Hand-over after the visit to the drive-unit builder

They build wheel and conveyor drive units for one large warehouse-equipment manufacturer, with yearly price talks. They need a 48 V brushless servo motor with an encoder, 6,000 a year. The drawing has to hold still between talks, and bearings and shaft seal must be catalogue sizes with several suppliers.

Rating: 1500 W, 4.78 N m at 3000 rpm continuous, 14.3 N m for 3 s, 3500 rpm at most. Their drive gives 45 A rms continuous and 130 A for 3 s. Rotor inertia may reach 13 kg cm². No holding brake; their axes are level.

It bolts to their existing gear units:
- 130 mm square flange, pilot 110 h7 in a recess 7 mm deep, four 9 mm holes on a 145 mm circle for M8 socket screws put in from the motor side.
- Shaft 22 h6, tip 58 mm from the mounting face, 8 x 7 x 40 key, M8 tapped end.
- Encoder cable with a 17-pole M12 plug: 5 V, 2500 lines, differential A, B, Z and U, V, W.
- Power by a flying lead with an earth core.

Room: 175 mm behind the mounting face, inside the 130 mm square, except that the power outlet may stand 20 mm above it. Mass 7 kg at most.

Shaft loads are 686 N radial at mid-key and 196 N axial, either way. Bearings should last 20,000 h at 3000 rpm.

It runs in air up to 40 °C on a 400 mm square aluminium plate, among dust and splashed water: IP54. The winding must stay within class F, 155 °C. Their fitters want to change the encoder without disturbing the bearings.

Our side is a medium-sized motor works with machining, winding, painting and assembly, and the usual suppliers of forgings, electronics, mouldings, sheet metal, castings, magnets, sintered parts, profiles, rubber and pressings.

**Design reasoning**

**Torque, inertia and 48 V**

The flange, shaft and drive are given, so I start with the air gap. A closed motor cooled only by its skin and mounting plate can hold a shear of about 12 kPa at the rotor. With an 80 mm stator bore and a 40 mm stack, the rotor volume is 0.201 litre, and 4.78 N m asks 4.78 / (2 × 0.000201) = 11.9 kPa. The peak asks three times that.

For equal torque, bore squared times length stays the same. A 90 mm bore would need only 32 mm of stack, but core and magnets would rise from 9.7 to about 12.3 kg cm². With shaft and rings that makes nearly 14, over the limit of 13. A 70 mm bore would be 12 mm longer, for an inertia nobody asks for. I stay at 80 x 40. The rotor comes to 11.2 kg cm²: core 7.4, magnets 2.3, the rest 1.5.

For the winding I compare coils spread over several slots with one coil on each tooth. Spread coils cross each other at the ends, which costs length and copper. Twelve teeth and ten poles give short end turns and a winding factor of 0.933. Two neighbouring coils are wound from one wire in opposite senses. Each phase has two such pairs in parallel, joined in star.

The drive settles the turns. With 11 turns a tooth, 22 are in series. Rated torque at 37 A then needs a flux linkage of 4.78 / (1.5 × 5 × 52.3) = 12.2 mWb, or a gap wave of about 0.93 T. I estimate 115 A and 43 V between lines at peak torque and 3000 rpm. Nine turns would need 115 × 11/9 = 141 A, more than the drive has. Thirteen would need 43 × 13/11 = 51 V, more than the bus has.

Ten N45SH arc magnets, 3.2 mm thick, are bonded to a 72 mm core of 0.5 mm sheets and banded with glass tape to 79 mm. The gap is 0.5 mm. At 3500 rpm each magnet pulls outward with 0.0163 × 0.0376 × 366.5² = 82 N, or 0.11 MPa on its bond. The band is there for a bond that fails.

The wire is 1.6 mm. All twelve coils hold about 17.5 m, so the copper loss hot is 18.5² × 17.5 × 0.0251 / 2.01 = 75 W. A 3 s peak adds some 18 K. The slot mouths are 4.6 mm wide to pass a 3.6 mm winding needle. The needle's lane leaves much of each slot empty; in return, the stator is one closed ring.

**Getting the heat out and holding the stator**

I expect 180 W of loss in all. Skin and plate offer about 0.4 m², so at 8 W/m²K the housing settles near 40 + 180 / 3.2 = 96 °C. The stator must therefore touch the housing all round.

A cast housing would need draft, and its pores would sit in a wall under constant tension. I take a 6063-T6 extrusion, 84 mm long and bored to 120 mm for the stator. Its section is a cross with diagonal flats 65 mm from the axis. The mounting holes lie at 72.5 mm, so a 13 mm M8 head clears the flat by 1 mm.

The sheets measure 120.23 +0.06/-0.05 and the bore is H7, which gives 0.145 to 0.29 mm of interference. Heating the housing to 200 °C opens it by 0.5 mm, and the wound stator drops in. The fit loses 1.37 µm/K, so the loosest pair keeps about 0.035 mm at 100 °C. That still holds well over 100 N m. The tightest pair would stress the 5 mm wall to 69,000 × 0.29 / 120 = 167 MPa if the stack were rigid; the yoke gives a little, and I estimate that 150 MPa remain. This alloy may yield from about 170 MPa, and notches and creep are not in that sum. The fit avoids a pin, but it stays open until closer limits on the sheets or a stronger alloy such as 6082-T6 give it more room.

**Shaft load**

The 686 N acts 48.5 mm ahead of the front bearing's centre, and the bearings are 97.5 mm apart. The front one carries 686 × 146 / 97.5 = 1027 N, the rear one 341 N. With 196 N of thrust and 90 N of spring preload, the front bearing's equivalent load is about 1.14 kN. A 6205, rated 14 kN, would last some 10,000 h. A 6206, rated 19.5 kN, reaches (19.5 / 1.14)³ × 10⁶ / 180,000 = 27,800 h. So the front journal is 30 mm, and a standard 30 x 47 x 7 seal runs on the same diameter ahead of the bearing, with its sprung lip outward.

The 6206 is fixed in the flange by a steel retainer and three M4 screws. The 6204 at the rear floats, pushed forward by a wave washer, because the aluminium frame grows more than the shaft. An O-ring in its seat keeps its outer ring from creeping. The C45 shaft sees 32 × 20,900 / (π × 22³) = 20 MPa of bending at its front shoulder. The front circlip's groove sees 32 × 26,700 / (π × 28.6³) = 11.6 MPa, and a notch factor of 5 makes that 58 MPa. C45 bears some 250 MPa of reversed bending.

Flange, rear shield and encoder cover are A380 die castings. At 6,000 a year their ribs, bosses and board posts come out of the die, and only fits, joint faces and holes are machined. Each has a spigot joint with a 1.5 mm O-ring.

**Wires in, signals out**

The power lead has four 4 mm² cores. It enters under a moulded cap on top of the housing. A silicone boot moulded onto its jacket is shut in by the cap and takes pull and twist. The three phase cores pass a grommet behind the stack and are soldered to copper bars on a plastic carrier behind the coils; a star ring lies in front of it. A fence on the carrier keeps the cores off the shaft. The earth core ends on a bare pad of the housing, under the cap. Nothing ties the rear shield to the lead, so the shield comes off freely.

For the encoder, an optical disc would need a clean room of its own and close alignment. I choose a 6 mm magnet on the shaft's tail, with a sensor chip 1.3 mm from it. The board sits behind the rear bearing, under a cover that carries the socket and is held by four screws.

**Order of work**

The wound stator goes into the hot housing from the rear. When it is cold, the lead is fed in and soldered from the open end. The rotor is pressed through the bearing in the flange, circlip and seal are added, and all this goes in from the front, guided against the magnets' pull. The rear shield follows, then magnet, board and cover. For service, two jacking threads push the shield off. The stator can't be replaced.

**Check against the request**

- 4.78 N m at 3000 rpm, 14.3 N m for 3 s, 3500 rpm: to be tested. The estimates of 37 and 115 A lie within the drive's 45 and 130 A.
- Inertia: met, 11.2 kg cm².
- Length: met, 157 mm. Outline: met by the motor itself; the cable cap stands 12.8 mm above the square. The encoder socket ends 27 mm inside it. A straight M12 plug is longer than that and would stand out, so they need an angled one. Whether they can use it is still to be asked, and its fit is to be tested.
- Mass: met by calculation, 6.0 kg.
- Flange, shaft, key, plug and earthed lead: met. The pilot is 6 mm high and the shaft's 30 mm shoulder stands 0.5 mm ahead of it, within the 7 mm recess.
- Shaft loads: met, with 58 of some 250 MPa at the shaft's worst notch.
- Bearing life: fatigue life is met at 27,800 h. Grease life in a motor this hot must be worked out from the maker's charts for the grease we order, and is then to be tested.
- IP54: to be tested. The shaft seal is of NBR, for about 100 °C, and friction heats its lip above the housing's 96 °C, so one of FKM in the same size must replace it first.
- Class F: missed. I expect 125 to 135 °C in the winding of a clean motor, and up to 153 °C after a 3 s peak, which is to be tested, but nothing yet guards it under dust.
- Encoder: the signals are provided, and accuracy is to be tested. The board's plug and header are rated for only 85 °C, so a type for more than the housing's 96 °C must replace them. Exchange is met: four cover screws, a plug and three board screws. The zero must then be set again through pads on the board's back; a tool for their fitters has yet to be worked out.
- Catalogue bearings and seal: met.
- Production cost: not costed.

Weak spots: there is no temperature sensor in the winding, so the drive must limit the load by calculation. Dust on the skin escapes that sum, so a thermistor must sit in the winding, wired through the lead; whether their drive can read one is a question to them. Still to be worked out are its place in a slot, a way for its two wires past star ring, carrier and phase cores, their joint with the lead, and two thin cores in the lead itself. The housing can burn a hand. A yellow hot-surface sign therefore sits beside its label, and they must mount the motor out of reach or behind the machine's own guards, which they have yet to confirm. The lead warms by an estimated 60 K at 37 A. One rated for 125 °C would have about 25 K left in 40 °C air, and a peak takes most of that. Right at the housing a peak could bring it to 96 + 60 + 16 = 172 °C, and the core ends beside the coils to 135 + 60 + 16 = 211 °C. The cores are therefore insulated with PTFE, which bears 260 °C and is thin enough for the grommet, and jacket, boot and grommet are of silicone rubber for 200 °C. With 0.25 mm of PTFE on a 2.6 mm strand the cores measure 3.1 mm, which the cap has room for. Such a lead costs more, and its soft jacket must be kept off sharp edges. Its temperature is to be tested, also at its soldered ends. Common tin solder melts at 217 °C, only 6 K above the 211 °C, so the joints on the phase bars need tin with 5% antimony, which melts from 235 °C.

I have yet to put the thermistor, the FKM seal, the board's new plug and header and a safer stator fit into the model below, and it can't be released without them.

design.py (build123d, millimetres) builds the pieces and their assembly, and ends with product, the parts list, where each made piece names the folder of its shop programs. Its other words: bodies: what moves as one, the first standing still; joins: how the copies of a body hold; joints: a tree, each at 0 in the pose drawn; cables: drawn only; order: each copy with the way it comes from, and how far; show: about six seconds of the product at work; stands: false if it is held, hung or bolted down; mounted: what a wall, door or bench holds; in_place: wound, tied or threaded where it sits; yearly: how many are made in a year; spec: the ratings, loads, sizes and flows of such a product; drives: what moves each axis; tolerances: datums, sizes and fits that matter, by piece. Part 1 of 2:

FILE: design.py
"""130 mm brushless servo motor: 48 V, 1500 W, 3000 rpm, 12 slots, 10 poles, 2500-line magnetic encoder.

Stations (names ending in _AT) are distances behind the mounting face. In the motor's own frame z runs
rearward along the shaft and y is up; angles are counted from its x axis, as seen from behind.
"""

import functools
import math

from build123d import *


# Frame
FRAME = 130
BODY_L = 157  # mounting face to the end of the encoder cover
ARM = 42  # half width of each flat side; the corner channels clear the mounting bolts
DRAFT, CORE_DRAFT = 1.5, 3  # die castings: outside, inside
STOCK = 0.5  # on machined faces of the castings
LEAD_IN = 0.5
SPIGOT_L, SPIGOT_PLAY, SPIGOT_BORE = 5.5, 0.07, 112.4
CORD, RING_GROOVE_W, RING_GROOVE_DEEP, RING_LAND = 1.5, 2, 1.15, 1.8  # greased O-rings on the three spigots
DOWEL_D, DOWEL_L, DOWEL_SUNK, DOWEL_PLAY = 3, 8, 5.5, 0.1  # m6 in reamed H7; one clocks each end shield
FRONT_DOWEL, REAR_DOWEL = (-22, -60.5), (22, -60.5)
SCREW_XY = (57, 35)  # flange screws, in a pinwheel; the rear screws take the other four lobes
TAP_DRILL = {3: 2.5, 4: 3.3, 5: 4.2, 6: 5, 8: 6.8, 16: 14.5}
PITCH = {3: 0.5, 4: 0.7, 5: 0.8, 6: 1, 8: 1.25, 16: 1.5}
CLEAR = {3: 3.4, 4: 4.5, 5: 5.5, 6: 6.6}

# Front flange: 130 frame servo mounting, pilot 110 h7, four holes 9 on PCD 145
FLANGE_T, PLATE_T, CORNER_R = 12, 4, 22.5
PILOT_D, PILOT_H, PILOT_RELIEF = 110, 6, (1.5, 0.3)
PILOT_RUNOUT = 0.04  # to the bearing's seat
BOLT_PCD, BOLT_HOLE, BOLT_BOSS_D, BLEND_R = 145, 9, 19.4, 1.5
FRONT_SCREW, FRONT_SCREW_L, COUNTERBORE_D, COUNTERBORE_DEEP = 6, 20, 12, 7.5
DISH_HUB_D, DISH_RIM_D, DISH_DEEP, DISH_RIB_W, DISH_RIBS, DISH_DRAFT = 56, 103, 4, 11, 3, 10
WEB_AT, HUB_D = 2, 70  # back of the dish, and the bearing hub
BACK_RIBS, BACK_RIB_W, BACK_RIB_AT, RIB_CORE_W = 6, 3, 11, 6.5
RIM_WALL, RIM_CORE_DEEP = 2, 8  # pockets in the back of the rim
SEAL, SEAL_SEAT_AT, SEAL_LEDGE_D = (30, 47, 7), 1.3, 43  # DIN 3760 AS in a seat H8; its rubber is sold 0.2 oversize

# Bearings: bore, outside, width
FRONT_BEARING, FRONT_BEARING_AT = (30, 62, 16), 3.5  # 6206, fixed
REAR_BEARING, REAR_BEARING_AT = (20, 47, 14), 102  # 6204, floating
BEARING_FIT, SEAT_FIT, FLOAT_PLAY, BEARING_RELIEF_D = 0.01, 0.02, 0.02, 56  # k5 on the shaft, N7 in the flange, G7 in the rear shield
JOURNAL_LIMITS = (-0.008, 0.001)  # k5, on the journals as drawn
WAVE_OD, WAVE_ID, WAVE_T, WAVE_H = 46.6, 39.2, 0.6, 2.2  # 3.9 high unloaded: 90 N
CREEP_RING_DEEP = 1.25  # groove of the O-ring that keeps the floating ring from creeping: 17% squeeze, some 30 N of drag
RETAINER, RETAINER_NIP = (55, 78.6, 2), 0.2  # clamps the fixed ring, which stands proud of its hub by the nip
RETAINER_PCD, RETAINER_SCREW, RETAINER_SCREW_L, RETAINER_TAP_DEEP = 70, 4, 10, 9.5
FRONT_CLIP = dict(groove=28.6, slot=1.6, t=1.5, b=3.5, lug=5, hole=2, gap=4.2)  # DIN 471 30 x 1.5
REAR_CLIP = dict(groove=19, slot=1.3, t=1.2, b=2.6, lug=4, hole=2, gap=3.6)  # DIN 471 20 x 1.2
RETAINER_AT = FRONT_BEARING_AT + FRONT_BEARING[2]
HUB_END_AT = RETAINER_AT - RETAINER_NIP

# Housing
HOUSING_L, HOUSING_R, CHANNEL_R, EDGE_BREAK = 84, 4, 1.5, 0.4
RAW_BORE, FRONT_BORE, STATOR_SEAT = 116, 118, 120
FRONT_TAP_DEEP, REAR_TAP_DEEP = 18, 15
LEAD_SLOT, LEAD_SLOT_XY, LEAD_SLOT_R = (12, 8), (-7, 22), 2.2  # placed like the features of the cable cap
EARTH_SCREW, EARTH_SCREW_L, EARTH_XY, EARTH_PAD_D = 4, 8, (9.4, 22), 9  # on a bare pad under the cable cap
SHIELD_AT = FLANGE_T + HOUSING_L

# Rear shield, from its joint face
RIM_T = 3
REAR_SCREW, REAR_SCREW_L = 5, 16  # two of them also jack the shield off
BELL_D, BELL_H, BELL_WALL, END_WALL = 104, 26, 3.5, 3.8
REAR_HUB_D, REAR_HUB_Z, TAIL_HOLE, REAR_RIB_W, REAR_RIB_Z = 55, 4, 32, 3, 14
COVER_SEAT, COVER_SPIGOT_BORE = 60, 54
COVER_SCREW, COVER_SCREW_L, COVER_PCD, COVER_TAP_DEEP, COVER_BOSS_Z, BOSS_D = 4, 10, 80, 7.5, 13, 8
POST_PCD, POST_D, BOARD_SCREW, BOARD_SCREW_L, POST_TAP_DEEP = 42, 6.4, 3, 8, 7.5
POST_ANGLES = (60, 210, 330)  # uneven, so that the board fits one way only, and clear of the socket's wires
DRILL_PAST = 2.5  # a blind hole is drilled so much deeper than it is tapped

# Encoder cover, from its joint face
COVER_AT = SHIELD_AT + BELL_H
COVER_L, COVER_D, COVER_FOOT_D, COVER_WALL, EAR_T, EAR_W = BODY_L - COVER_AT, 65, 68, 2.5, 4, 11
SOCKET_PAD_W, SOCKET_Y, SOCKET_Z, SOCKET_SPOT_D = 22, 34, 24, 21
PRY_NOTCH = (8, 2, 1.5)  # wide, deep and high; one on each side of the foot
SOCKET_THREAD, SOCKET_TAIL, SOCKET_CUPS, SOCKET_FLANGE = 16, 6, 2, (20, 4)  # short M12 A socket in M16 x 1.5

# Stator
STACK_AT, SHEET, SHEETS = 28, 0.5, 80  # the dies gauge the strip and count each pack to 40 +-0.3
STACK_L = SHEET * SHEETS
INTERLOCK_D, INTERLOCK_H, INTERLOCK_FIT = 2, 0.25, 0.02  # half-sheared pegs, which lock the sheets into a pack in the die
TEETH, STATOR_BORE, SHRINK_FIT = 12, 80, 0.23  # the housing is shrunk on at 200 C
STATOR_LIMITS = (-0.05, 0.06)  # on the outside of the sheets: the smallest pack is still gripped in a hot housing
TOOTH_W, SHOE_U, YOKE_U, SLOT_R = 10, 41, 53, 0.5  # _U: along a tooth from the axis
SLOT_MOUTH = 4.6  # as wide as the lane between two coils: it passes a winding needle of 3.6
WELD_GROOVE_R, PEG_U, PEG_D, PEG_L, PEG_PLAY = 1.5, 54, 2, 2, 0.1
LINER_T, LINER_R, LINER_LIP, LINER_PLAY = 0.25, 0.35, 8.5, 0.02
LINER_CUFF, PLINTH_H = 2, 2.2  # the liner stands out of the stack at both ends, and laps the insulator's plinth
CHEEK_W, INNER_CHEEK, OUTER_CHEEK, SADDLE_WALL = 16.4, (1, 9), (2, 11.5), 1.3  # thickness, and height over the plinth
WIRE, LAY, WIRE_PLAY, LAYER_TURNS = 1.6, 1.95, 0.07, (6, 5)  # 11 turns a tooth, laid with room for enamel and varnish
LAYER_LIFT, BRIDGE_H, BRIDGE_R = 1, 10, 3
SOLDER_PLAY, SOLDER_ROOM_D, FUNNEL_D, PIN_PROUD = 0.2, 5, 3.2, 1.5  # at the wire ends: room for the fillets, and lead-ins
BAR_T, CARRIER_T = 1.2, 1.8
STAR_R, BUSH_D, BUSH_PLAY = (46.5, 57), 4.2, 0.5
CARRIER_R, CARRIER_RIM, FENCE_H, STUD_D = (38, 59), 1.4, 5.5, 3
INNER_LANE, OUTER_LANE, EYE_R, PAD_R = (40, 46.4), (55.5, 58.5), 2.5, 4.4  # phase bars
LINER_L = STACK_L + 2 * LINER_CUFF
STAR_AT = STACK_AT + STACK_L + PLINTH_H + OUTER_CHEEK[1]
CARRIER_AT = STAR_AT + BAR_T
BAR_AT = CARRIER_AT + CARRIER_T
PIN_END_AT = BAR_AT + BAR_T + PIN_PROUD

# Rotor
POLES, CORE_D, MAGNET_T, MAGNET_W, MAGNET_CROWN_R, GLUE_LINE = 10, 72, 3.2, 18.4, 26, 0.05
POLE_RIB_H, POLE_RIB_W, BAND_T = 0.8, 3.2, 0.3
CORE_BORE, CORE_FIT, TAB_W, TAB_H, INTERLOCK_PCD = 32, 0.06, 6, 2, 58  # the shaft's seat is s6
CORE_LIMITS = (-0.035, 0.035)  # on the bore of the sheets: the widest is still tight on the shaft
MAGNET_L = STACK_L - 0.4  # fits between the end rings of the shortest pack
LIGHTENING_D, LIGHTENING_PCD, LIGHTENING_HOLES = 10, 46, 5
END_RING_D, END_RING_T = 77, 3
MAGNET_OD = CORE_D + 2 * MAGNET_T

# Shaft: end 22 h6 with a keyway to DIN 6885 and a tapped centre
SHAFT_D, SHAFT_OUT, SHOULDER_AT, SHOULDER_R = 22, 58, -6.5, 2
END_TAP, END_TAP_DEEP, END_DRILL_DEEP, END_COUNTERSINK = 8, 16, 20, 10
KEY_W, KEY_H, KEY_L, KEYWAY_DEEP, KEY_SET_BACK, KEY_ANGLE = 8, 7, 40, 4, 1, 128
KEY_FIT = 0.03  # keyway P9
COLLAR_D, NECK_D, JOURNAL_END_AT, TAIL_D, TAIL_END_AT, ROOT_R = 36, 26, 120, 10, 133, 0.4
TAIL_PLAY, TAIL_FLAT, TAIL_FLAT_L, TAB_PLAY, CENTRE_D = 0.03, 4, 8, 0.1, 4
COLLAR_END_AT = STACK_AT - END_RING_T
SEAT_END_AT = STACK_AT + STACK_L + END_RING_T + 4

# Encoder
HOLDER_D, HOLDER_L, HOLDER_BORE_L, HOLDER_VENT, SET_SCREW, SET_SCREW_L, SET_SCREW_Z = 18, 12, 8, 4, 3, 5, 4.5
SENSE_MAGNET, SENSOR_H, SENSOR_GAP = (6, 2.5), 1.2, 1.3
BOARD_D, BOARD_T, BOARD_HOLE = 50, 1.6, 3.2
HEADER, HEADER_XY, PLUG = (4.1, 22, 4.25), (-5, -8), (5.7, 20, 3)  # JST GH, 15 ways
HOLDER_AT = TAIL_END_AT - HOLDER_BORE_L
BOARD_AT = HOLDER_AT + HOLDER_L + SENSOR_GAP + SENSOR_H

# Cable cap: x across, y rearward from its front wall, z up
CAP_AT, CAP_W, CAP_L, CAP_H, CAP_EAVES, CAP_WALL = 64, 31, 29, 12, 6, 1.6
CAP_SIDE_SLOPE, CAP_BACK_SLOPE, CAP_DRAFT = 3.2, 6.5, 1  # how far the roof's edges stand in
CAP_SCREW, CAP_SCREW_L, CAP_SCREW_XY, CAP_SLOT_W = 3, 8, (12, 11), 6.6
LOCK_WASHER, EARTH_WASHER = (3.1, 6.2, 0.8), (4.1, 7.6, 0.9)  # DIN 127 B
SLEEVE, SLEEVE_HOLE = (3.2, 4.5, 3.5), 4.6  # takes the screw's force off the plastic and sets the gasket's squeeze
GASKET_T, GASKET_SQUEEZE, GASKET_LIP = 1, 0.24, 0.3
GROMMET_T, GROMMET_L = 1, 5.6
BOOT_D, BOOT_RISE, LEAD_RISE, LEAD_BEND_R = 11, 12, 20, 28.5  # the rises are in degrees of the lead's bend
BOOT_SQUEEZE, BOOT_BLOCK, BOOT_PLAY = 0.15, (21, 3.4, 10.3), 0.1
CABLE_D, CORE_WIRE_D, JACKET_TAIL = 9.4, 3.1, 1  # 4G4: four cores of 4 mm2 in a jacket of 0.95
LUG_RING, LUG_T, LUG_BARREL, LUG_REACH = (4.3, 8), 1, (3.6, 6.4), 7  # flag ring terminal M4 for 4 to 6 mm2
HARNESS_D, SUPPLY_WIRE_D = 3.2, 1
LABEL, LABEL_AT, LABEL_T = (30, 50), 7, 0.1
SIGN_SIDE, SIGN_XY = 22, (27, 35)  # hot-surface warning, beside the label
CAP_BASE, BOOT_BACK, CABLE_Z = GASKET_T - GASKET_SQUEEZE, CAP_WALL + BOOT_BLOCK[1], BOOT_D / 2
CAP_FOOT_T = SLEEVE[2] - CAP_BASE
CAP_TAP_DEEP = CAP_SCREW_L - SLEEVE[2] - LOCK_WASHER[2] + 1.5 * PITCH[CAP_SCREW]
CAP_DRILL_DEEP = CAP_TAP_DEEP + 1.5 * PITCH[CAP_SCREW]

MOTOR = Plane((0, 0, FRAME / 2), x_dir=(-1, 0, 0), z_dir=(0, 1, 0)).location
LOW = (Align.CENTER, Align.CENTER, Align.MIN)


def tan(angle):
    return math.tan(math.radians(angle))


def polar(r, angle):
    return r * math.cos(math.radians(angle)), r * math.sin(math.radians(angle))


def turned(point, angle):
    """A point, with its corner radius if it has one, turned about the origin."""
    x, y, *radius = point
    return (*polar(math.hypot(x, y), math.degrees(math.atan2(y, x)) + angle), *radius)


def around(point, count):
    return [turned(point, 360 * k / count) for k in range(count)]


def outline(points, plane=Plane.XY):
    """A closed sketch through points (x, y) or (x, y, corner radius)."""
    with BuildSketch(plane) as sketch:
        with BuildLine():
            Polyline(*[p[:2] for p in points], close=True)
        make_face()
        for x, y, *radius in points:
            if radius and radius[0]:
                fillet(sketch.vertices().sort_by_distance((x, y, 0))[0], radius[0])
    return sketch.sketch


def section(points):
    """Half the section of a round feature, through points (r, z)."""
    return outline(points, Plane.XZ)


def drafted(sketch, height, angle):
    """A sketch extruded along z, narrowing by the draft angle away from its plane."""
    with BuildPart() as body:
        extrude(sketch, amount=abs(height), dir=(0, 0, math.copysign(1, height)))
        draft(body.faces().filter_by(Plane.XY, reverse=True), Plane((0, 0, sketch.center().Z), z_dir=(0, 0, height)), angle)
    return body.part


def pocket(sketch, depth, angle, floor_r):
    """The room of a cast pocket, with a rounded floor."""
    with BuildPart() as room:
        add(drafted(sketch, depth, angle))
        fillet(room.edges().group_by(Axis.Z)[-1 if depth > 0 else 0], floor_r)
    return room.part


def boss(d, high):
    """A cast boss that stands on z = 0, with its root fillet."""
    root = d / 2 + high * tan(CORE_DRAFT)
    with BuildPart() as body:
        revolve(section([(0, -1), (root + 1.2, -1), (root + 1.2, 0), (root, 0, 1), (d / 2, high), (0, high)]), Axis.Z)
    return body.part


def blind_hole(d, deep, tap=0, tap_deep=0):
    """A drilled hole that goes down from z = 0 and ends in the drill's point, tapped if a thread is given."""
    mouth = [(tap / 2, 0), (tap / 2, -tap_deep), (d / 2, -tap_deep)] if tap else [(d / 2, 0)]
    with BuildPart() as hole:
        revolve(section([(0, 0), *mouth, (d / 2, -deep), (0, -deep - d / 2 * tan(20))]), Axis.Z)
    return hole.part


def tapped_hole(thread, deep):
    return blind_hole(TAP_DRILL[thread], deep + DRILL_PAST, thread, deep)


def flipped(x, y, z):
    return Location((x, y, z), (180, 0, 0))


FRONT_SCREWS = around(SCREW_XY, 4)
REAR_SCREWS = around(SCREW_XY[::-1], 4)
BOLTS = around(polar(BOLT_PCD / 2, 45), 4)
COVER_SCREWS = around(polar(COVER_PCD / 2, 45), 4)
JACK_HOLES = around(SCREW_XY, 2)
RETAINER_SCREWS = around((RETAINER_PCD / 2, 0), 3)
BOARD_SCREWS = [polar(POST_PCD / 2, angle) for angle in POST_ANGLES]
BOARD_HOLES = [(-x, y) for x, y in BOARD_SCREWS]  # the board faces forward
CAP_SCREWS = [(side * CAP_SCREW_XY[0], CAP_SCREW_XY[1]) for side in (-1, 1)]


def frame_corners(outer_r, inner_r, inset=0):
    """The cross with its four diagonal flats, shared by flange, housing and rear shield."""
    half, arm = FRAME / 2 - inset, ARM - inset
    foot = half * math.sqrt(2) - arm
    corner = [(half, arm, outer_r), (foot, arm, inner_r), (arm, foot, inner_r), (arm, half, outer_r)]
    return [turned(p, 90 * k) for k in range(4) for p in corner]


def spigot(d, root, way):
    """The turned side of a spigot for a bore d, from its root to its tip, with the O-ring's groove and a lead-in."""
    r, floor = (d - SPIGOT_PLAY) / 2, d / 2 - RING_GROOVE_DEEP
    steps = [(r, 0), (r, RING_LAND), (floor, RING_LAND), (floor, RING_LAND + RING_GROOVE_W), (r, RING_LAND + RING_GROOVE_W),
             (r, SPIGOT_L - LEAD_IN), (r - LEAD_IN, SPIGOT_L)]
    return [(radius, root + way * along) for radius, along in steps]


# ---------------------------------------------------------------- frame


def sector(z, r_from, r_to, ribs, rib_w, first_rib):
    """The room between two neighbouring ribs, on the side of -y."""
    with BuildSketch(Plane.XY.offset(z)) as ring:
        Circle(r_to)
        Circle(r_from, mode=Mode.SUBTRACT)
        with PolarLocations(0, ribs, start_angle=first_rib):
            Rectangle(FRAME, rib_w, align=(Align.MIN, Align.CENTER), mode=Mode.SUBTRACT)
        fillet(ring.vertices(), 3)
    return ring.sketch.faces().sort_by(Axis.Y)[0]


def rib(r_from, r_to, wide, top, root):
    return drafted(outline([(r_from, -wide / 2), (r_to, -wide / 2), (r_to, wide / 2), (r_from, wide / 2)], Plane.XY.offset(top)), root - top, -CORE_DRAFT)


def flange_back():
    """The housing's outline, with a boss in each channel."""
    with BuildSketch() as back:
        add(outline(frame_corners(0, 0)))
        with Locations(*BOLTS):
            Circle(BOLT_BOSS_D / 2)
        fillet([v for v in back.vertices() if max(abs(v.X), abs(v.Y)) < FRAME / 2 - 1], 1.2)
    return back.sketch


def corner_plate(plate):
    """The plate at the corners, with a blend round the foot of each bolt's boss."""
    foot = BOLT_BOSS_D / 2 - PLATE_T * tan(DRAFT)
    with BuildPart(mode=Mode.PRIVATE) as blend:
        revolve(section([(0, 0), (foot + BLEND_R + 0.4, 0), (foot + BLEND_R + 0.2, PLATE_T), (foot - 0.1, PLATE_T, BLEND_R),
                         (foot - 0.2, PLATE_T + 2 * BLEND_R), (0, PLATE_T + 2 * BLEND_R)]), Axis.Z)
    with BuildPart() as corners:
        with Locations(*BOLTS):
            add(blend.part)
        extrude(plate, amount=PLATE_T)
        add(drafted(plate, FLANGE_T, DRAFT), mode=Mode.INTERSECT)
    return corners.part


def rib_cores():
    """Hollow the upright rib of the dish from behind, outside the hub and inside it."""
    r_from, r_to, mouth = HUB_D / 2 + 2, DISH_RIM_D / 2 + 1, FRONT_BEARING_AT + STOCK
    with BuildSketch(Plane.XY.offset(mouth)) as slots:
        with Locations((0, (r_from + r_to) / 2)):
            RectangleRounded(RIB_CORE_W, r_to - r_from, 1.5)
        with Locations((0, BEARING_RELIEF_D / 2 - 0.8)):
            SlotOverall(RIB_CORE_W + 2, 3.6)
    return [pocket(slot, DISH_DEEP - PILOT_H - mouth, CORE_DRAFT, 0.8) for slot in slots.sketch.faces()]


def rim_cores(z):
    """Pockets between the spigot and the outer wall, under the end of the housing."""
    with BuildSketch(Plane.XY.offset(z)) as cores:
        add(outline(frame_corners(0, 0, RIM_WALL)))
        Circle(FRONT_BORE / 2 + 2 * STOCK, mode=Mode.SUBTRACT)
        with Locations(*FRONT_SCREWS):
            Circle(COUNTERBORE_D / 2 + RIM_WALL + 0.5, mode=Mode.SUBTRACT)
        with Locations(FRONT_DOWEL):
            Rectangle(DOWEL_D + 2 * RIM_WALL, ARM, mode=Mode.SUBTRACT)
        offset(amount=-1)
        offset(amount=1)  # rounds their corners
    return cores.sketch


@functools.cache
def flange_casting():
    spigot_end, back, hub_end, bearing_r = FLANGE_T + SPIGOT_L, FLANGE_T + STOCK, HUB_END_AT + STOCK, FRONT_BEARING[1] / 2
    spigot_r, pilot_r, seal_r = FRONT_BORE / 2 + STOCK, PILOT_D / 2 + STOCK, SEAL[1] / 2 - STOCK
    hub_r, wall_r = HUB_D / 2 + (hub_end - BACK_RIB_AT) * tan(CORE_DRAFT), SPIGOT_BORE / 2 - (spigot_end - BACK_RIB_AT) * tan(CORE_DRAFT)
    dish = pocket(sector(-PILOT_H, DISH_HUB_D / 2, DISH_RIM_D / 2, DISH_RIBS, DISH_RIB_W, 90), DISH_DEEP, DISH_DRAFT, 1.5)
    bay = pocket(sector(BACK_RIB_AT, hub_r + 0.6, wall_r - 0.6, BACK_RIBS, BACK_RIB_W, 0), WEB_AT - BACK_RIB_AT, CORE_DRAFT, 2)
    with BuildPart() as casting:
        plate = outline(around((FRAME / 2, FRAME / 2, CORNER_R), 4))
        add([corner_plate(plate), drafted(plate, -STOCK, CORE_DRAFT), drafted(flange_back(), back, DRAFT)])
        revolve(section([(0, -PILOT_H), (pilot_r - 0.3, -PILOT_H), (pilot_r, -STOCK, 0.8), (spigot_r, -STOCK), (spigot_r, back - 1),
                         (spigot_r - 0.3, spigot_end), (HUB_D / 2 + 2, spigot_end), (HUB_D / 2 + 2, hub_end), (0, hub_end)]), Axis.Z)
        with PolarLocations(0, DISH_RIBS):
            add(dish, mode=Mode.SUBTRACT)
        fillet(casting.faces().sort_by(Axis.Z)[0].inner_wires().edges(), 0.6)
        revolve(section([(HUB_D / 2, hub_end), (hub_r, BACK_RIB_AT, 0.5), (wall_r, BACK_RIB_AT, 0.5), (SPIGOT_BORE / 2, spigot_end),
                         (SPIGOT_BORE / 2, hub_end)]),
                Axis.Z, mode=Mode.SUBTRACT)
        with PolarLocations(0, BACK_RIBS):
            add(bay, mode=Mode.SUBTRACT)
        with Locations(*[(x, y, WEB_AT) for x, y in RETAINER_SCREWS]):
            add(boss(BOSS_D, hub_end - WEB_AT))
        revolve(section([(0, -PILOT_H), (seal_r + 0.2, -PILOT_H), (seal_r - 0.2, SEAL_SEAT_AT - STOCK, 0.8), (SEAL_LEDGE_D / 2 - 0.4, SEAL_SEAT_AT - STOCK),
                         (SEAL_LEDGE_D / 2 - 0.6, FRONT_BEARING_AT + STOCK), (bearing_r - 1, FRONT_BEARING_AT + STOCK, 0.8),
                         (bearing_r - 0.2, hub_end), (0, hub_end)]), Axis.Z, mode=Mode.SUBTRACT)
        with PolarLocations(0, DISH_RIBS):
            add(rib_cores(), mode=Mode.SUBTRACT)
        with Locations(*[(x, y, -STOCK) for x, y in BOLTS]):
            Cone(BOLT_HOLE / 2 - 1, BOLT_HOLE / 2 - 0.3, back + STOCK, align=LOW, mode=Mode.SUBTRACT)
        with Locations(*[(x, y, -STOCK) for x, y in FRONT_SCREWS]):
            Cone(COUNTERBORE_D / 2 - 0.3, COUNTERBORE_D / 2 - 0.8, COUNTERBORE_DEEP, align=LOW, mode=Mode.SUBTRACT)
            Cone(CLEAR[FRONT_SCREW] / 2 - 0.1, CLEAR[FRONT_SCREW] / 2 - 0.9, back + STOCK, align=LOW, mode=Mode.SUBTRACT)
        add([pocket(core, -RIM_CORE_DEEP, CORE_DRAFT, 0.5) for core in rim_cores(back).faces()], mode=Mode.SUBTRACT)
    return casting.part


def make_front_flange():
    far, (relief_w, relief_deep) = FRAME, PILOT_RELIEF
    pilot_r, seal_r, bearing_r = PILOT_D / 2, SEAL[1] / 2, (FRONT_BEARING[1] - SEAT_FIT) / 2
    with BuildPart() as flange:
        add(flange_casting())
        revolve(section([(far, 0), (pilot_r - relief_deep, 0), (pilot_r - relief_deep, -relief_w), (pilot_r, -relief_w), (pilot_r, LEAD_IN - PILOT_H),
                         (pilot_r - 2 * LEAD_IN, -PILOT_H - LEAD_IN), (far, -PILOT_H - LEAD_IN)]), Axis.Z, mode=Mode.SUBTRACT)  # mounting face and pilot
        revolve(section([(far, FLANGE_T), *spigot(FRONT_BORE, FLANGE_T, 1), (FRONT_BORE / 2 - LEAD_IN, HUB_END_AT), (far, HUB_END_AT)]), Axis.Z,
                mode=Mode.SUBTRACT)
        revolve(section([(0, -PILOT_H), (seal_r + LEAD_IN, -PILOT_H), (seal_r, 1.5 - PILOT_H), (seal_r, SEAL_SEAT_AT, ROOT_R), (SEAL_LEDGE_D / 2, SEAL_SEAT_AT),
                         (SEAL_LEDGE_D / 2, FRONT_BEARING_AT - 0.5), (BEARING_RELIEF_D / 2, FRONT_BEARING_AT - 0.5, ROOT_R),
                         (BEARING_RELIEF_D / 2, FRONT_BEARING_AT), (bearing_r, FRONT_BEARING_AT, ROOT_R), (bearing_r, HUB_END_AT - LEAD_IN),
                         (bearing_r + LEAD_IN, HUB_END_AT), (far, HUB_END_AT), (far, far), (0, far)]),
                Axis.Z, mode=Mode.SUBTRACT)  # seal seat, bearing seat and the end of the hub
        with Locations(*[(x, y, HUB_END_AT) for x, y in RETAINER_SCREWS]):
            add(tapped_hole(RETAINER_SCREW, RETAINER_TAP_DEEP), mode=Mode.SUBTRACT)
        with Locations(*[flipped(x, y, 0) for x, y in BOLTS]):
            CounterSinkHole(BOLT_HOLE / 2, BOLT_HOLE / 2 + LEAD_IN, FLANGE_T, counter_sink_angle=90)
        with Locations(*[flipped(x, y, 0) for x, y in FRONT_SCREWS]):
            CounterBoreHole(CLEAR[FRONT_SCREW] / 2, COUNTERBORE_D / 2, COUNTERBORE_DEEP, FLANGE_T)
            CounterSinkHole(COUNTERBORE_D / 2, COUNTERBORE_D / 2 + LEAD_IN, 2 * LEAD_IN, counter_sink_angle=90)
        with Locations((*FRONT_DOWEL, FLANGE_T)):
            add(blind_hole(DOWEL_D + DOWEL_PLAY, DOWEL_L - DOWEL_SUNK + 1), mode=Mode.SUBTRACT)
    return flange.part


def make_bearing_retainer():
    bore, outside, thick = RETAINER
    with BuildPart() as retainer:
        with BuildSketch():
            Circle(outside / 2)
            Circle(bore / 2, mode=Mode.SUBTRACT)
            with Locations(*RETAINER_SCREWS):
                Circle(CLEAR[RETAINER_SCREW] / 2, mode=Mode.SUBTRACT)
        extrude(amount=thick)
    return retainer.part


def make_housing():
    shoulder = STACK_AT - FLANGE_T
    top = Plane((0, FRAME / 2, CAP_AT - FLANGE_T), x_dir=(-1, 0, 0), z_dir=(0, 1, 0))  # as the cable cap lies
    with BuildPart() as housing:
        extrude(outline(frame_corners(HOUSING_R, CHANNEL_R)), amount=HOUSING_L, dir=(0, 0, 1))
        chamfer(housing.edges().group_by(Axis.Z)[0] + housing.edges().group_by(Axis.Z)[-1], EDGE_BREAK)
        revolve(section([(0, 0), (FRONT_BORE / 2 + LEAD_IN, 0), (FRONT_BORE / 2, 1.5), (FRONT_BORE / 2, shoulder), (STATOR_SEAT / 2, shoulder),
                         (STATOR_SEAT / 2, HOUSING_L - 1.5), (STATOR_SEAT / 2 + LEAD_IN, HOUSING_L), (0, HOUSING_L)]), Axis.Z, mode=Mode.SUBTRACT)
        with Locations(*[flipped(x, y, 0) for x, y in FRONT_SCREWS]):
            add(tapped_hole(FRONT_SCREW, FRONT_TAP_DEEP), mode=Mode.SUBTRACT)
        with Locations(*[(x, y, HOUSING_L) for x, y in REAR_SCREWS]):
            add(tapped_hole(REAR_SCREW, REAR_TAP_DEEP), mode=Mode.SUBTRACT)
        with Locations(flipped(*FRONT_DOWEL, 0), Location((*REAR_DOWEL, HOUSING_L))):
            add(blind_hole(DOWEL_D, DOWEL_SUNK + 1), mode=Mode.SUBTRACT)
        with BuildSketch(top):
            with Locations(LEAD_SLOT_XY):
                RectangleRounded(*LEAD_SLOT, LEAD_SLOT_R)
            with Locations(EARTH_XY):
                Circle(EARTH_SCREW / 2)
        extrude(amount=-FRAME / 8, mode=Mode.SUBTRACT)
        with Locations(top):
            with Locations(*CAP_SCREWS):  # blind, so that no water follows the thread in
                CounterBoreHole(TAP_DRILL[CAP_SCREW] / 2, CAP_SCREW / 2, CAP_TAP_DEEP, CAP_DRILL_DEEP)
    return housing.part


@functools.cache
def shield_casting():
    bell_r, floor, seat_r = BELL_D / 2, BELL_H - END_WALL, REAR_BEARING[1] / 2
    inside_r, spigot_r, cover_r, post_h = bell_r - BELL_WALL, STATOR_SEAT / 2 + STOCK, COVER_SEAT / 2 + STOCK, BOARD_AT - SHIELD_AT
    with BuildPart() as casting:
        add(drafted(outline(frame_corners(HOUSING_R, CHANNEL_R), Plane.XY.offset(-STOCK)), RIM_T + STOCK, DRAFT))
        fillet(casting.edges().group_by(Axis.Z)[-1], 0.8)
        Cylinder(SPIGOT_BORE / 2 + 1, 4 * RIM_T, mode=Mode.SUBTRACT)
        revolve(section([(spigot_r + 1, -STOCK), (spigot_r + 1, RIM_T), (bell_r, RIM_T, 1.5), (bell_r - BELL_H * tan(CORE_DRAFT), BELL_H + STOCK, 4),
                         (cover_r, BELL_H + STOCK, 0.8), (cover_r - 0.3, BELL_H + SPIGOT_L), (COVER_SPIGOT_BORE / 2, BELL_H + SPIGOT_L),
                         (COVER_SPIGOT_BORE / 2 - 0.4, BELL_H, 1), (TAIL_HOLE / 2, BELL_H), (TAIL_HOLE / 2 + 0.4, floor - STOCK),
                         (seat_r - 1, floor - STOCK, 0.8),
                         (seat_r - 0.2, REAR_HUB_Z), (REAR_HUB_D / 2, REAR_HUB_Z), (REAR_HUB_D / 2 + (floor - REAR_HUB_Z) * tan(CORE_DRAFT), floor, 1.5),
                         (inside_r - floor * tan(CORE_DRAFT), floor, 1.5), (inside_r, -STOCK, 1.5), (SPIGOT_BORE / 2 - 0.4, -STOCK, 1),
                         (SPIGOT_BORE / 2, -SPIGOT_L), (spigot_r - 0.3, -SPIGOT_L), (spigot_r, -STOCK, 0.8)]), Axis.Z)
        with PolarLocations(0, len(COVER_SCREWS), start_angle=45):
            add(rib(REAR_HUB_D / 2 - 1, inside_r - 0.2, REAR_RIB_W, REAR_RIB_Z, floor + 1))
        with Locations(*[flipped(x, y, floor) for x, y in COVER_SCREWS]):
            add(boss(BOSS_D, floor - COVER_BOSS_Z))
        with Locations(*[(x, y, BELL_H) for x, y in BOARD_SCREWS]):
            add(boss(POST_D, post_h - BELL_H))
        with Locations(*[(x, y, -STOCK) for x, y in REAR_SCREWS]):
            Cone(CLEAR[REAR_SCREW] / 2 - 0.2, CLEAR[REAR_SCREW] / 2 - 0.6, RIM_T + STOCK, align=LOW, mode=Mode.SUBTRACT)
    return casting.part


CREEP_RING_Z = REAR_BEARING_AT + REAR_BEARING[2] / 2 - SHIELD_AT
CREEP_GROOVE_D = REAR_BEARING[1] + 2 * CREEP_RING_DEEP


def make_rear_shield():
    far, floor, seat_r = FRAME, BELL_H - END_WALL, (REAR_BEARING[1] + FLOAT_PLAY) / 2
    with BuildPart() as shield:
        add(shield_casting())
        revolve(section([(far, 0), *spigot(STATOR_SEAT, 0, -1), (STATOR_SEAT / 2 - LEAD_IN, -2 * SPIGOT_L), (far, -2 * SPIGOT_L)]), Axis.Z, mode=Mode.SUBTRACT)
        revolve(section([(far, BELL_H), *spigot(COVER_SEAT, BELL_H, 1), (COVER_SEAT / 2 - LEAD_IN, 2 * BELL_H), (far, 2 * BELL_H)]), Axis.Z, mode=Mode.SUBTRACT)
        revolve(section([(0, REAR_HUB_Z), (seat_r + LEAD_IN, REAR_HUB_Z), (seat_r, REAR_HUB_Z + LEAD_IN), (seat_r, floor, ROOT_R), (0, floor)]),
                Axis.Z, mode=Mode.SUBTRACT)  # the floating bearing's seat
        with Locations((0, 0, CREEP_RING_Z)):
            Cylinder(CREEP_GROOVE_D / 2, RING_GROOVE_W, mode=Mode.SUBTRACT)
        with Locations(*JACK_HOLES):
            Hole(REAR_SCREW / 2)  # tapped
        with Locations(*REAR_SCREWS):
            Hole(CLEAR[REAR_SCREW] / 2)
        with Locations(REAR_DOWEL):
            Hole((DOWEL_D + DOWEL_PLAY) / 2)
        with Locations(*[(x, y, BELL_H) for x, y in COVER_SCREWS]):
            add(tapped_hole(COVER_SCREW, COVER_TAP_DEEP), mode=Mode.SUBTRACT)
        with Locations(*[(x, y, BOARD_AT - SHIELD_AT) for x, y in BOARD_SCREWS]):
            add(tapped_hole(BOARD_SCREW, POST_TAP_DEEP), mode=Mode.SUBTRACT)
    return shield.part


def pry_notches():
    wide, deep, high = PRY_NOTCH
    with BuildSketch() as notches:
        with PolarLocations(COVER_FOOT_D / 2, 2):
            RectangleRounded(2 * deep, wide, 1)
    return [pocket(notch, high, CORE_DRAFT, 0.5) for notch in notches.sketch.faces()]


@functools.cache
def cover_casting():
    inside_r, floor = COVER_SEAT / 2 - 0.3, COVER_L - COVER_WALL
    pad_y = SOCKET_Y + STOCK + SOCKET_Z * tan(DRAFT)
    with BuildPart() as casting:
        with BuildSketch(mode=Mode.PRIVATE) as foot:
            Circle(COVER_FOOT_D / 2)
            with PolarLocations(0, 2, start_angle=45, angular_range=180):
                SlotCenterToCenter(COVER_PCD, EAR_W)
            fillet([v for v in foot.vertices() if math.hypot(v.X, v.Y) < COVER_D / 2 + 2], 3)
        add(drafted(foot.sketch, EAR_T, DRAFT))
        revolve(section([(0, 1), (COVER_D / 2, 1), (COVER_D / 2 - COVER_L * tan(2), COVER_L, 3.5), (0, COVER_L)]), Axis.Z)
        add(drafted(outline([(-SOCKET_PAD_W / 2, 0), (SOCKET_PAD_W / 2, 0), (SOCKET_PAD_W / 2, pad_y, 2), (-SOCKET_PAD_W / 2, pad_y, 2)]), COVER_L, DRAFT))
        revolve(section([(0, 0), (inside_r, 0), (inside_r - floor * tan(2), floor, 1.5), (0, floor)]), Axis.Z, mode=Mode.SUBTRACT)
        add(pry_notches(), mode=Mode.SUBTRACT)
    return casting.part


def make_encoder_cover():
    seat_r = COVER_SEAT / 2
    with BuildPart() as cover:
        add(cover_casting())
        revolve(section([(0, 0), (seat_r + LEAD_IN, 0), (seat_r, 1.5), (seat_r, SPIGOT_L + 1, ROOT_R), (0, SPIGOT_L + 1)]), Axis.Z, mode=Mode.SUBTRACT)
        with Locations(*COVER_SCREWS):
            Hole(CLEAR[COVER_SCREW] / 2)
        with Locations(Plane((0, SOCKET_Y, SOCKET_Z), z_dir=(0, 1, 0))):
            Cylinder(SOCKET_SPOT_D / 2, EAR_T, align=LOW, mode=Mode.SUBTRACT)
            Hole(SOCKET_THREAD / 2, SOCKET_Y / 2)
    return cover.part


# ---------------------------------------------------------------- stator

TOOTH_PITCH = 360 / TEETH
STATOR_INTERLOCKS = around(((SHOE_U + YOKE_U) / 2, 0), TEETH // 2)


def lamination(sketch, interlocks, last):
    """A sheet whose pegs enter the pits of the next. The last of a pack is pierced instead, which parts it from the next pack."""
    with BuildPart() as sheet:
        extrude(sketch, amount=SHEET)
        with Locations(*interlocks):
            Cylinder(INTERLOCK_D / 2, SHEET if last else INTERLOCK_H, align=LOW, mode=Mode.SUBTRACT)
        if not last:
            with Locations(*[(x, y, SHEET) for x, y in interlocks]):
                Cylinder((INTERLOCK_D + INTERLOCK_FIT) / 2, INTERLOCK_H, align=LOW)
    return sheet.part


def slot_wall(inset=0.0, radius=SLOT_R):
    """One side of a slot that lies on the x axis: under the shoe, up the tooth and along the yoke."""
    side = TOOTH_W / 2 + inset
    return [turned(p, -TOOTH_PITCH / 2) for p in ((SHOE_U + inset, side, radius), (YOKE_U - inset, side, radius))]


def both_sides(half, middle):
    return [*half, middle, *[(x, -y, *r) for x, y, *r in reversed(half)]]


def slot_points():
    half_pitch = math.radians(TOOTH_PITCH / 2)
    shoe_tip = (SHOE_U - SLOT_MOUTH / 2 * math.sin(half_pitch)) / math.cos(half_pitch)
    mouth = [(STATOR_BORE / 2 - 2, -SLOT_MOUTH / 2, SLOT_R), (shoe_tip, -SLOT_MOUTH / 2, SLOT_R)]
    return both_sides(mouth + slot_wall(), (YOKE_U / math.cos(half_pitch), 0, SLOT_R))


def stator_sketch():
    outer_r = (STATOR_SEAT + SHRINK_FIT) / 2
    with BuildSketch() as sheet:
        Circle(outer_r)
        Circle(STATOR_BORE / 2, mode=Mode.SUBTRACT)
        with PolarLocations(0, TEETH, start_angle=TOOTH_PITCH / 2):
            add(outline(slot_points()), mode=Mode.SUBTRACT)
        with PolarLocations(outer_r, TEETH):
            Circle(WELD_GROOVE_R, mode=Mode.SUBTRACT)  # takes the weld seam
        with PolarLocations(PEG_U, TEETH):
            Circle((PEG_D + PEG_PLAY) / 2, mode=Mode.SUBTRACT)
    return sheet.sketch


def make_stator_lamination():
    return lamination(stator_sketch(), STATOR_INTERLOCKS, last=False)


def make_stator_end_lamination():
    return lamination(stator_sketch(), STATOR_INTERLOCKS, last=True)


def liner_side(inset, radius):
    lip = turned((SHOE_U + inset, LINER_LIP), -TOOTH_PITCH / 2)
    return both_sides([lip, *slot_wall(inset, radius)], ((YOKE_U - inset) / math.cos(math.radians(TOOTH_PITCH / 2)), 0, radius))


def make_slot_liner():
    with BuildPart() as liner:
        extrude(outline(liner_side(LINER_PLAY, LINER_R + LINER_T) + liner_side(LINER_PLAY + LINER_T, LINER_R)[::-1]), amount=LINER_L, dir=(0, 0, 1))
    return liner.part


def saddle(r, foot):
    """The section of the insulator or of its hollow: a half round on a plinth of half width foot."""
    with BuildSketch() as half_round:
        with Locations((0, PLINTH_H)):
            Circle(r)
            Rectangle(2 * r, r, align=(Align.CENTER, Align.MAX), mode=Mode.SUBTRACT)
            Rectangle(2 * foot, PLINTH_H, align=(Align.CENTER, Align.MAX))
    return half_round.sketch


def make_tooth_insulator():
    """Lies on the end of a tooth that points along x: a hollow saddle for the end turns between two cheeks. The saddle's eaves keep the liners in."""
    saddle_r, middle = TOOTH_W / 2 + LINER_T, Plane.YZ.offset((SHOE_U + YOKE_U) / 2)
    with BuildPart() as insulator:
        extrude(middle * saddle(saddle_r, TOOTH_W / 2 - LINER_PLAY), amount=(YOKE_U - SHOE_U + 1) / 2, both=True)
        for u, (thick, high) in ((SHOE_U - INNER_CHEEK[0], INNER_CHEEK), (YOKE_U, OUTER_CHEEK)):
            with BuildSketch(Plane.XY.offset(PLINTH_H)) as cheek:
                with Locations((u, 0)):
                    Rectangle(thick, CHEEK_W, align=(Align.MIN, Align.CENTER))
            extrude(amount=high, taper=0.75)
            extrude(cheek.sketch, amount=-PLINTH_H)
        extrude(middle * saddle(saddle_r - SADDLE_WALL, saddle_r - SADDLE_WALL), amount=(YOKE_U - SHOE_U - 1) / 2, both=True, mode=Mode.SUBTRACT)
        draft([f for f in insulator.faces().filter_by(Axis.X) if SHOE_U + 0.1 < f.center().X < YOKE_U - 0.1], Plane.XY, -2)
        with Locations(flipped(PEG_U, 0, 0)):
            Cone(PEG_D / 2 - 0.02, PEG_D / 2 - 0.1, PEG_L, align=LOW)
    return insulator.part


def coil_runs():
    """Where the wire lies along a tooth that points along x, in the order of winding: in from the yoke, then back out on top."""
    first_u, first_v = YOKE_U - LINER_T - WIRE_PLAY - WIRE / 2, TOOTH_W / 2 + LINER_T + WIRE_PLAY + WIRE / 2
    inner, outer = LAYER_TURNS
    rows = [(k, 0) for k in range(inner)] + [(inner - 1 - k, 1) for k in range(outer)]
    return [(first_u - row * LAY, side * (first_v + layer * LAY)) for row, layer in rows for side in (1, -1)]


def coil_path():
    """One wire round two neighbouring teeth in opposite senses; both of its ends stand up at the rear."""
    one = coil_runs()
    runs = one + [turned((u, -v), TOOTH_PITCH) for u, v in one]
    top, up = PIN_END_AT - STACK_AT, Vector(0, 0, 1)
    here = Vector(*runs[0], top)
    climb = 2 * LAYER_TURNS[0] - 1
    lift = {climb: LAYER_LIFT, climb + 2: 2 * LAYER_LIFT}  # where the wire climbs onto the second layer, and the turn over it
    with BuildLine() as path:
        for k, ((x, y), (next_x, next_y)) in enumerate(zip(runs, runs[1:])):
            bridge, rear = k == len(one) - 1, k % 2
            z = STACK_L + PLINTH_H + (BRIDGE_H - BRIDGE_R if bridge else lift.get(k % len(one), 0)) if rear else -PLINTH_H
            a, b = Vector(x, y, z), Vector(next_x, next_y, z)
            Line(here, a)
            if bridge:
                across = (b - a).normalized()
                out = TangentArc(a, a + (across + up) * BRIDGE_R, tangent=up)
                span = Line(out @ 1, b + (up - across) * BRIDGE_R)
                TangentArc(span @ 1, b, tangent=across)
            else:
                ThreePointArc(a, (a + b) / 2 + up * (b - a).length / 2 * (1 if rear else -1), b)
            here = b
        Line(here, (here.X, here.Y, top))
    return path.wire()


def make_coil_pair():
    path = coil_path()
    with BuildPart() as coil:
        with BuildSketch(Plane(path @ 0, z_dir=path % 0)):
            Circle(WIRE / 2)
        sweep(path=path)
    return coil.part


# The first pair's two ends. Each phase bar joins the finish of one pair to the start of the third pair on, which
# makes two branches in parallel; the six other ends meet in the star ring.
COIL_START = coil_runs()[0]
COIL_FINISH = turned((coil_runs()[-1][0], -coil_runs()[-1][1]), TOOTH_PITCH)
PAIRS, PHASES = TEETH // 2, 3
BAR_PINS = [turned(COIL_FINISH, 2 * TOOTH_PITCH), turned(COIL_START, 8 * TOOTH_PITCH)]
PHASE_PINS = [spot for pin in BAR_PINS for spot in around(pin, PHASES)]
STAR_PINS = [turned(pin, 2 * TOOTH_PITCH) for pin in PHASE_PINS]
BAR_FROM, BAR_TO = (math.degrees(math.atan2(y, x)) % 360 for x, y in BAR_PINS)
PAD_ANGLE, PAD_CENTRE_R, LANE_R = (BAR_FROM + BAR_TO) / 2, INNER_LANE[0] + PAD_R + 0.1, sum(INNER_LANE) / 2
BAR_STUD = polar(LANE_R, BAR_TO - TOOTH_PITCH)
LEAD_ANGLE = math.degrees(math.acos(-LEAD_SLOT_XY[0] / PAD_CENTRE_R))
STATOR_TURN = LEAD_ANGLE - PAD_ANGLE  # brings the first bar's pad under the lead slot


def make_star_ring():
    with BuildPart() as ring:
        with BuildSketch():
            Circle(STAR_R[1])
            Circle(STAR_R[0], mode=Mode.SUBTRACT)
            with Locations(*PHASE_PINS):
                Circle((BUSH_D + BUSH_PLAY) / 2, mode=Mode.SUBTRACT)
        extrude(amount=BAR_T)
        with Locations(*[flipped(x, y, 0) for x, y in STAR_PINS]):
            CounterSinkHole((WIRE + SOLDER_PLAY) / 2, FUNNEL_D / 2, counter_sink_angle=90)
    return ring.part


def make_bar_carrier():
    """Its inner rim is a fence between the lead's cores and the shaft."""
    inner, outer = CARRIER_R
    with BuildPart() as carrier:
        revolve(section([(inner, 0), (outer - CARRIER_RIM, 0), (outer - CARRIER_RIM + 0.1, -2 * BAR_T), (outer - 0.1, -2 * BAR_T), (outer, 0),
                         (outer - 0.05, CARRIER_T),
                         (inner + CARRIER_RIM, CARRIER_T), (inner + CARRIER_RIM - 0.1, CARRIER_T + FENCE_H), (inner + 0.1, CARRIER_T + FENCE_H)]), Axis.Z)
        with Locations(*[flipped(x, y, 0) for x, y in PHASE_PINS]):
            Cone(BUSH_D / 2, BUSH_D / 2 - 0.05, BAR_T, align=LOW)  # keeps the phase ends off the star ring
        with Locations(*[(x, y, CARRIER_T) for x, y in around(BAR_STUD, PHASES)]):
            Cone(STUD_D / 2 - PEG_PLAY, STUD_D / 2 - PEG_PLAY - 0.05, BAR_T, align=LOW)
        with Locations(*[flipped(x, y, -BAR_T) for x, y in PHASE_PINS]):
            CounterSinkHole(WIRE / 2 + 0.2, FUNNEL_D / 2, counter_sink_angle=60)
        with Locations(*STAR_PINS):
            Hole(SOLDER_ROOM_D / 2)
    return carrier.part


def make_phase_bar():
    """Passes outside the end of the bar before it, and inside the start of the next."""
    cross = BAR_FROM + 1.4 * TOOTH_PITCH
    with BuildPart() as bar:
        with BuildSketch():
            for (inner, outer), start, end in ((OUTER_LANE, BAR_FROM, cross), (INNER_LANE, cross, BAR_TO)):
                middle = (inner + outer) / 2
                SlotArc(Edge.make_three_point_arc(*[polar(middle, a) for a in (start, (start + end) / 2, end)]), outer - inner)
            for r_from, r_to, angle in ((math.hypot(*BAR_PINS[0]), OUTER_LANE[1] - EYE_R - 0.1, BAR_FROM), (LANE_R, OUTER_LANE[1] - EYE_R - 0.1, cross),
                                        (LANE_R, math.hypot(*BAR_PINS[1]), BAR_TO)):
                with Locations(polar((r_from + r_to) / 2, angle)):
                    SlotCenterToCenter(r_to - r_from, 2 * EYE_R, rotation=angle)
            with Locations(polar(PAD_CENTRE_R, PAD_ANGLE)):
                Circle(PAD_R)  # the lead is soldered here
            with Locations(*BAR_PINS):
                Circle((WIRE + SOLDER_PLAY) / 2, mode=Mode.SUBTRACT)
            with Locations(BAR_STUD):
                Circle(STUD_D / 2, mode=Mode.SUBTRACT)
        extrude(amount=BAR_T)
    return bar.part


# ---------------------------------------------------------------- rotor


def shaft_profile():
    """The shaft's outline (r, station) from tip to tail, without grooves and keyways."""
    tip, front, seat = SHAFT_D / 2, (FRONT_BEARING[0] + BEARING_FIT) / 2, (CORE_BORE + CORE_FIT) / 2
    collar, neck, rear, tail = COLLAR_D / 2, NECK_D / 2, (REAR_BEARING[0] + BEARING_FIT) / 2, (TAIL_D - TAIL_PLAY) / 2
    collar_at, c = FRONT_BEARING_AT + FRONT_BEARING[2], LEAD_IN
    return [(tip - c, -SHAFT_OUT), (tip, c - SHAFT_OUT), (tip, SHOULDER_AT, SHOULDER_R), (front - c, SHOULDER_AT), (front, SHOULDER_AT + 2 * c),
            (front, collar_at, ROOT_R), (collar - c, collar_at), (collar, collar_at + c), (collar, COLLAR_END_AT - c), (collar - c, COLLAR_END_AT),
            (seat, COLLAR_END_AT, ROOT_R), (seat, SEAT_END_AT - 3 * c), (seat - c, SEAT_END_AT), (neck, SEAT_END_AT, SHOULDER_R),
            (neck, REAR_BEARING_AT - c), (neck - c, REAR_BEARING_AT), (rear, REAR_BEARING_AT, ROOT_R), (rear, JOURNAL_END_AT - c), (rear - c, JOURNAL_END_AT),
            (tail, JOURNAL_END_AT, ROOT_R), (tail, TAIL_END_AT - c), (tail - c, TAIL_END_AT)]

CLIP_GROOVES = [(FRONT_CLIP, FRONT_BEARING_AT - FRONT_CLIP["slot"]), (REAR_CLIP, REAR_BEARING_AT + REAR_BEARING[2])]
KEYWAY_END_AT = KEY_SET_BACK + KEY_L - SHAFT_OUT
TAB_WAY_FLOOR, TAB_WAY_AT = CORE_BORE / 2 - TAB_H - 0.2, COLLAR_END_AT + 0.5


def make_shaft():
    """Keyway, tab way and flat all face +x."""
    def side(x):
        return Plane((x, 0, 0), x_dir=(0, 0, 1), z_dir=(1, 0, 0))

    with BuildPart() as shaft:
        revolve(section([(0, -SHAFT_OUT), *shaft_profile(), (CENTRE_D / 2, TAIL_END_AT), (0, TAIL_END_AT - CENTRE_D / 2 / tan(30))]), Axis.Z)
        for clip, at in CLIP_GROOVES:
            revolve(section([(clip["groove"] / 2, at), (COLLAR_D, at), (COLLAR_D, at + clip["slot"]), (clip["groove"] / 2, at + clip["slot"])]), Axis.Z,
                    mode=Mode.SUBTRACT)
        with Locations(flipped(0, 0, -SHAFT_OUT)):
            add(blind_hole(TAP_DRILL[END_TAP], END_DRILL_DEEP, END_TAP, END_TAP_DEEP), mode=Mode.SUBTRACT)
            CounterSinkHole(END_TAP / 2, END_COUNTERSINK / 2, END_TAP / 2, counter_sink_angle=60)
        for floor, width, start, end in ((SHAFT_D / 2 - KEYWAY_DEEP, KEY_W - KEY_FIT, -SHAFT_OUT - KEY_W, KEYWAY_END_AT),
                                         (TAB_WAY_FLOOR, TAB_W + TAB_PLAY, TAB_WAY_AT, SEAT_END_AT + TAB_W)):
            with BuildSketch(side(floor)):
                with Locations(((start + end) / 2, 0)):
                    SlotOverall(end - start, width)
            extrude(amount=KEY_H, mode=Mode.SUBTRACT)
        with Locations((TAIL_FLAT, 0, TAIL_END_AT)):
            Box(TAIL_D, TAIL_D, TAIL_FLAT_L, align=(Align.MIN, Align.CENTER, Align.MAX), mode=Mode.SUBTRACT)
    return shaft.part


ROTOR_INTERLOCKS = around(polar(INTERLOCK_PCD / 2, 180 / LIGHTENING_HOLES), LIGHTENING_HOLES)


def rotor_sketch():
    with BuildSketch() as sheet:
        Circle(CORE_D / 2)
        with PolarLocations(CORE_D / 2, POLES, start_angle=180 / POLES):
            RectangleRounded(2 * POLE_RIB_H, POLE_RIB_W, 0.3)  # spaces the magnets and drives them
        Circle(CORE_BORE / 2, mode=Mode.SUBTRACT)
        with Locations((CORE_BORE / 2, 0)):
            RectangleRounded(2 * TAB_H, TAB_W, 0.4)  # keys the pack to the shaft; the press fit carries the torque
        with PolarLocations(LIGHTENING_PCD / 2, LIGHTENING_HOLES):
            Circle(LIGHTENING_D / 2, mode=Mode.SUBTRACT)
    return sheet.sketch


def make_rotor_lamination():
    return lamination(rotor_sketch(), ROTOR_INTERLOCKS, last=False)


def make_rotor_end_lamination():
    return lamination(rotor_sketch(), ROTOR_INTERLOCKS, last=True)


def make_rotor_end_ring():
    with BuildPart() as ring:
        bore = CORE_BORE / 2
        revolve(section([(bore + LEAD_IN, 0), (END_RING_D / 2, 0), (END_RING_D / 2, END_RING_T), (bore, END_RING_T), (bore, LEAD_IN)]), Axis.Z)
    return ring.part


def make_rotor_magnet():
    with BuildPart() as magnet:
        with BuildSketch():
            with Locations((MAGNET_OD / 2 - MAGNET_CROWN_R, 0)):
                Circle(MAGNET_CROWN_R)  # the off-centre crown smooths the torque
            Rectangle(MAGNET_OD, MAGNET_W, align=(Align.MIN, Align.CENTER), mode=Mode.INTERSECT)
            Circle(CORE_D / 2 + GLUE_LINE, mode=Mode.SUBTRACT)
        extrude(amount=MAGNET_L)
    return magnet.part


def make_magnet_band():
    with BuildPart() as band:
        Cylinder(MAGNET_OD / 2 + BAND_T, MAGNET_L, align=LOW)
        Hole(MAGNET_OD / 2)
    return band.part


def make_magnet_holder():
    r, bore, pocket, c = HOLDER_D / 2, TAIL_D / 2, SENSE_MAGNET[0] / 2 + GLUE_LINE, 0.3
    with BuildPart() as holder:
        revolve(section([(bore + c, 0), (r - c, 0), (r, c), (r, HOLDER_L - c), (r - c, HOLDER_L), (pocket + c, HOLDER_L), (pocket, HOLDER_L - c),
                         (pocket, HOLDER_L - SENSE_MAGNET[1]), (HOLDER_VENT / 2, HOLDER_L - SENSE_MAGNET[1]), (HOLDER_VENT / 2, HOLDER_BORE_L),
                         (bore, HOLDER_BORE_L), (bore, c)]), Axis.Z)
        with Locations(Plane((0, 0, SET_SCREW_Z), z_dir=(1, 0, 0))):
            Cylinder(SET_SCREW / 2, HOLDER_D, align=LOW, mode=Mode.SUBTRACT)
    return holder.part


def make_encoder_board():
    with BuildPart() as board:
        Cylinder(BOARD_D / 2, BOARD_T, align=LOW)
        with Locations(*BOARD_HOLES):
            Hole(BOARD_HOLE / 2)
    return board.part


# ---------------------------------------------------------------- cable outlet


def cap_body(inset):
    """The cap's outside, or with an inset the room in it: drafted walls under a hipped roof."""
    half, high, lean = CAP_W / 2 - inset, CAP_H - inset, CAP_EAVES * tan(CAP_DRAFT)
    eaves, rise = CAP_EAVES - inset / 3, CAP_H - CAP_EAVES
    side, back = (slope * (high - eaves) / rise for slope in (CAP_SIDE_SLOPE, CAP_BACK_SLOPE))
    end = [(-half, 0), (half, 0), (half - lean, eaves), (half - side, high), (side - half, high), (lean - half, eaves)]
    flank = [(inset, 0), (CAP_L - inset, 0), (CAP_L - inset - lean, eaves), (CAP_L - inset - back, high), (inset + high * tan(CAP_DRAFT), high)]
    with BuildPart() as body:
        extrude(outline(end, Plane.XZ), amount=CAP_L, dir=(0, 1, 0))
        extrude(outline(flank, Plane.YZ), amount=CAP_W, both=True, mode=Mode.INTERSECT)
        fillet([e for e in body.edges() if e.center().Z > 1], 0.5)
    return body.part


def screw_slots(width, z):
    with BuildSketch(Plane.XY.offset(z)) as slots:
        with Locations(*[(x + math.copysign(CAP_SLOT_W, x), y) for x, y in CAP_SCREWS]):
            SlotCenterToCenter(2 * CAP_SLOT_W, width)
    return slots.sketch


def arch(r):
    """The opening in the cap's front wall, or the boot's neck, which it squeezes."""
    with BuildSketch(Plane.XZ) as opening:
        with Locations((0, CABLE_Z)):
            Circle(r)
        with BuildLine():
            Polyline((-r, CABLE_Z), (-r - 0.2, 0), (r + 0.2, 0), (r, CABLE_Z), close=True)
        make_face()
        Rectangle(CAP_W, CAP_H, align=(Align.CENTER, Align.MAX), mode=Mode.SUBTRACT)
    return opening.sketch


@functools.cache
def cap_room():
    """The walls round the screws run forward as two stops: the boot's block is shut in between them, the front wall, the roof and the gasket."""
    wall_w, stop_y = CAP_SLOT_W + 2 * CAP_WALL - 0.6, BOOT_BACK + BOOT_PLAY + CAP_H * tan(CAP_DRAFT)
    with BuildSketch() as walls:
        add(screw_slots(wall_w, 0))
        with Locations(*[(x + math.copysign(CAP_SLOT_W, x), y) for x, y in CAP_SCREWS]):
            Rectangle(2 * CAP_SLOT_W + wall_w, CAP_SCREW_XY[1] - stop_y, align=(Align.CENTER, Align.MAX))
        fillet(walls.vertices().group_by(Axis.Y)[0], 0.5)
    with BuildPart() as room:
        add(cap_body(CAP_WALL))
        extrude(walls.sketch, amount=CAP_H, taper=-CAP_DRAFT, mode=Mode.SUBTRACT)
        extrude(arch(BOOT_D / 2 - BOOT_SQUEEZE), amount=BOOT_BACK + 2 * BOOT_PLAY, dir=(0, 1, 0))
    return room.part


def make_cable_cap():
    with BuildPart() as cap:
        add(cap_body(0))
        add(cap_room(), mode=Mode.SUBTRACT)
        extrude(screw_slots(CAP_SLOT_W, CAP_FOOT_T), amount=CAP_H, taper=-CAP_DRAFT, mode=Mode.SUBTRACT)
        with Locations(*CAP_SCREWS):
            Hole(SLEEVE_HOLE / 2)
    return cap.part
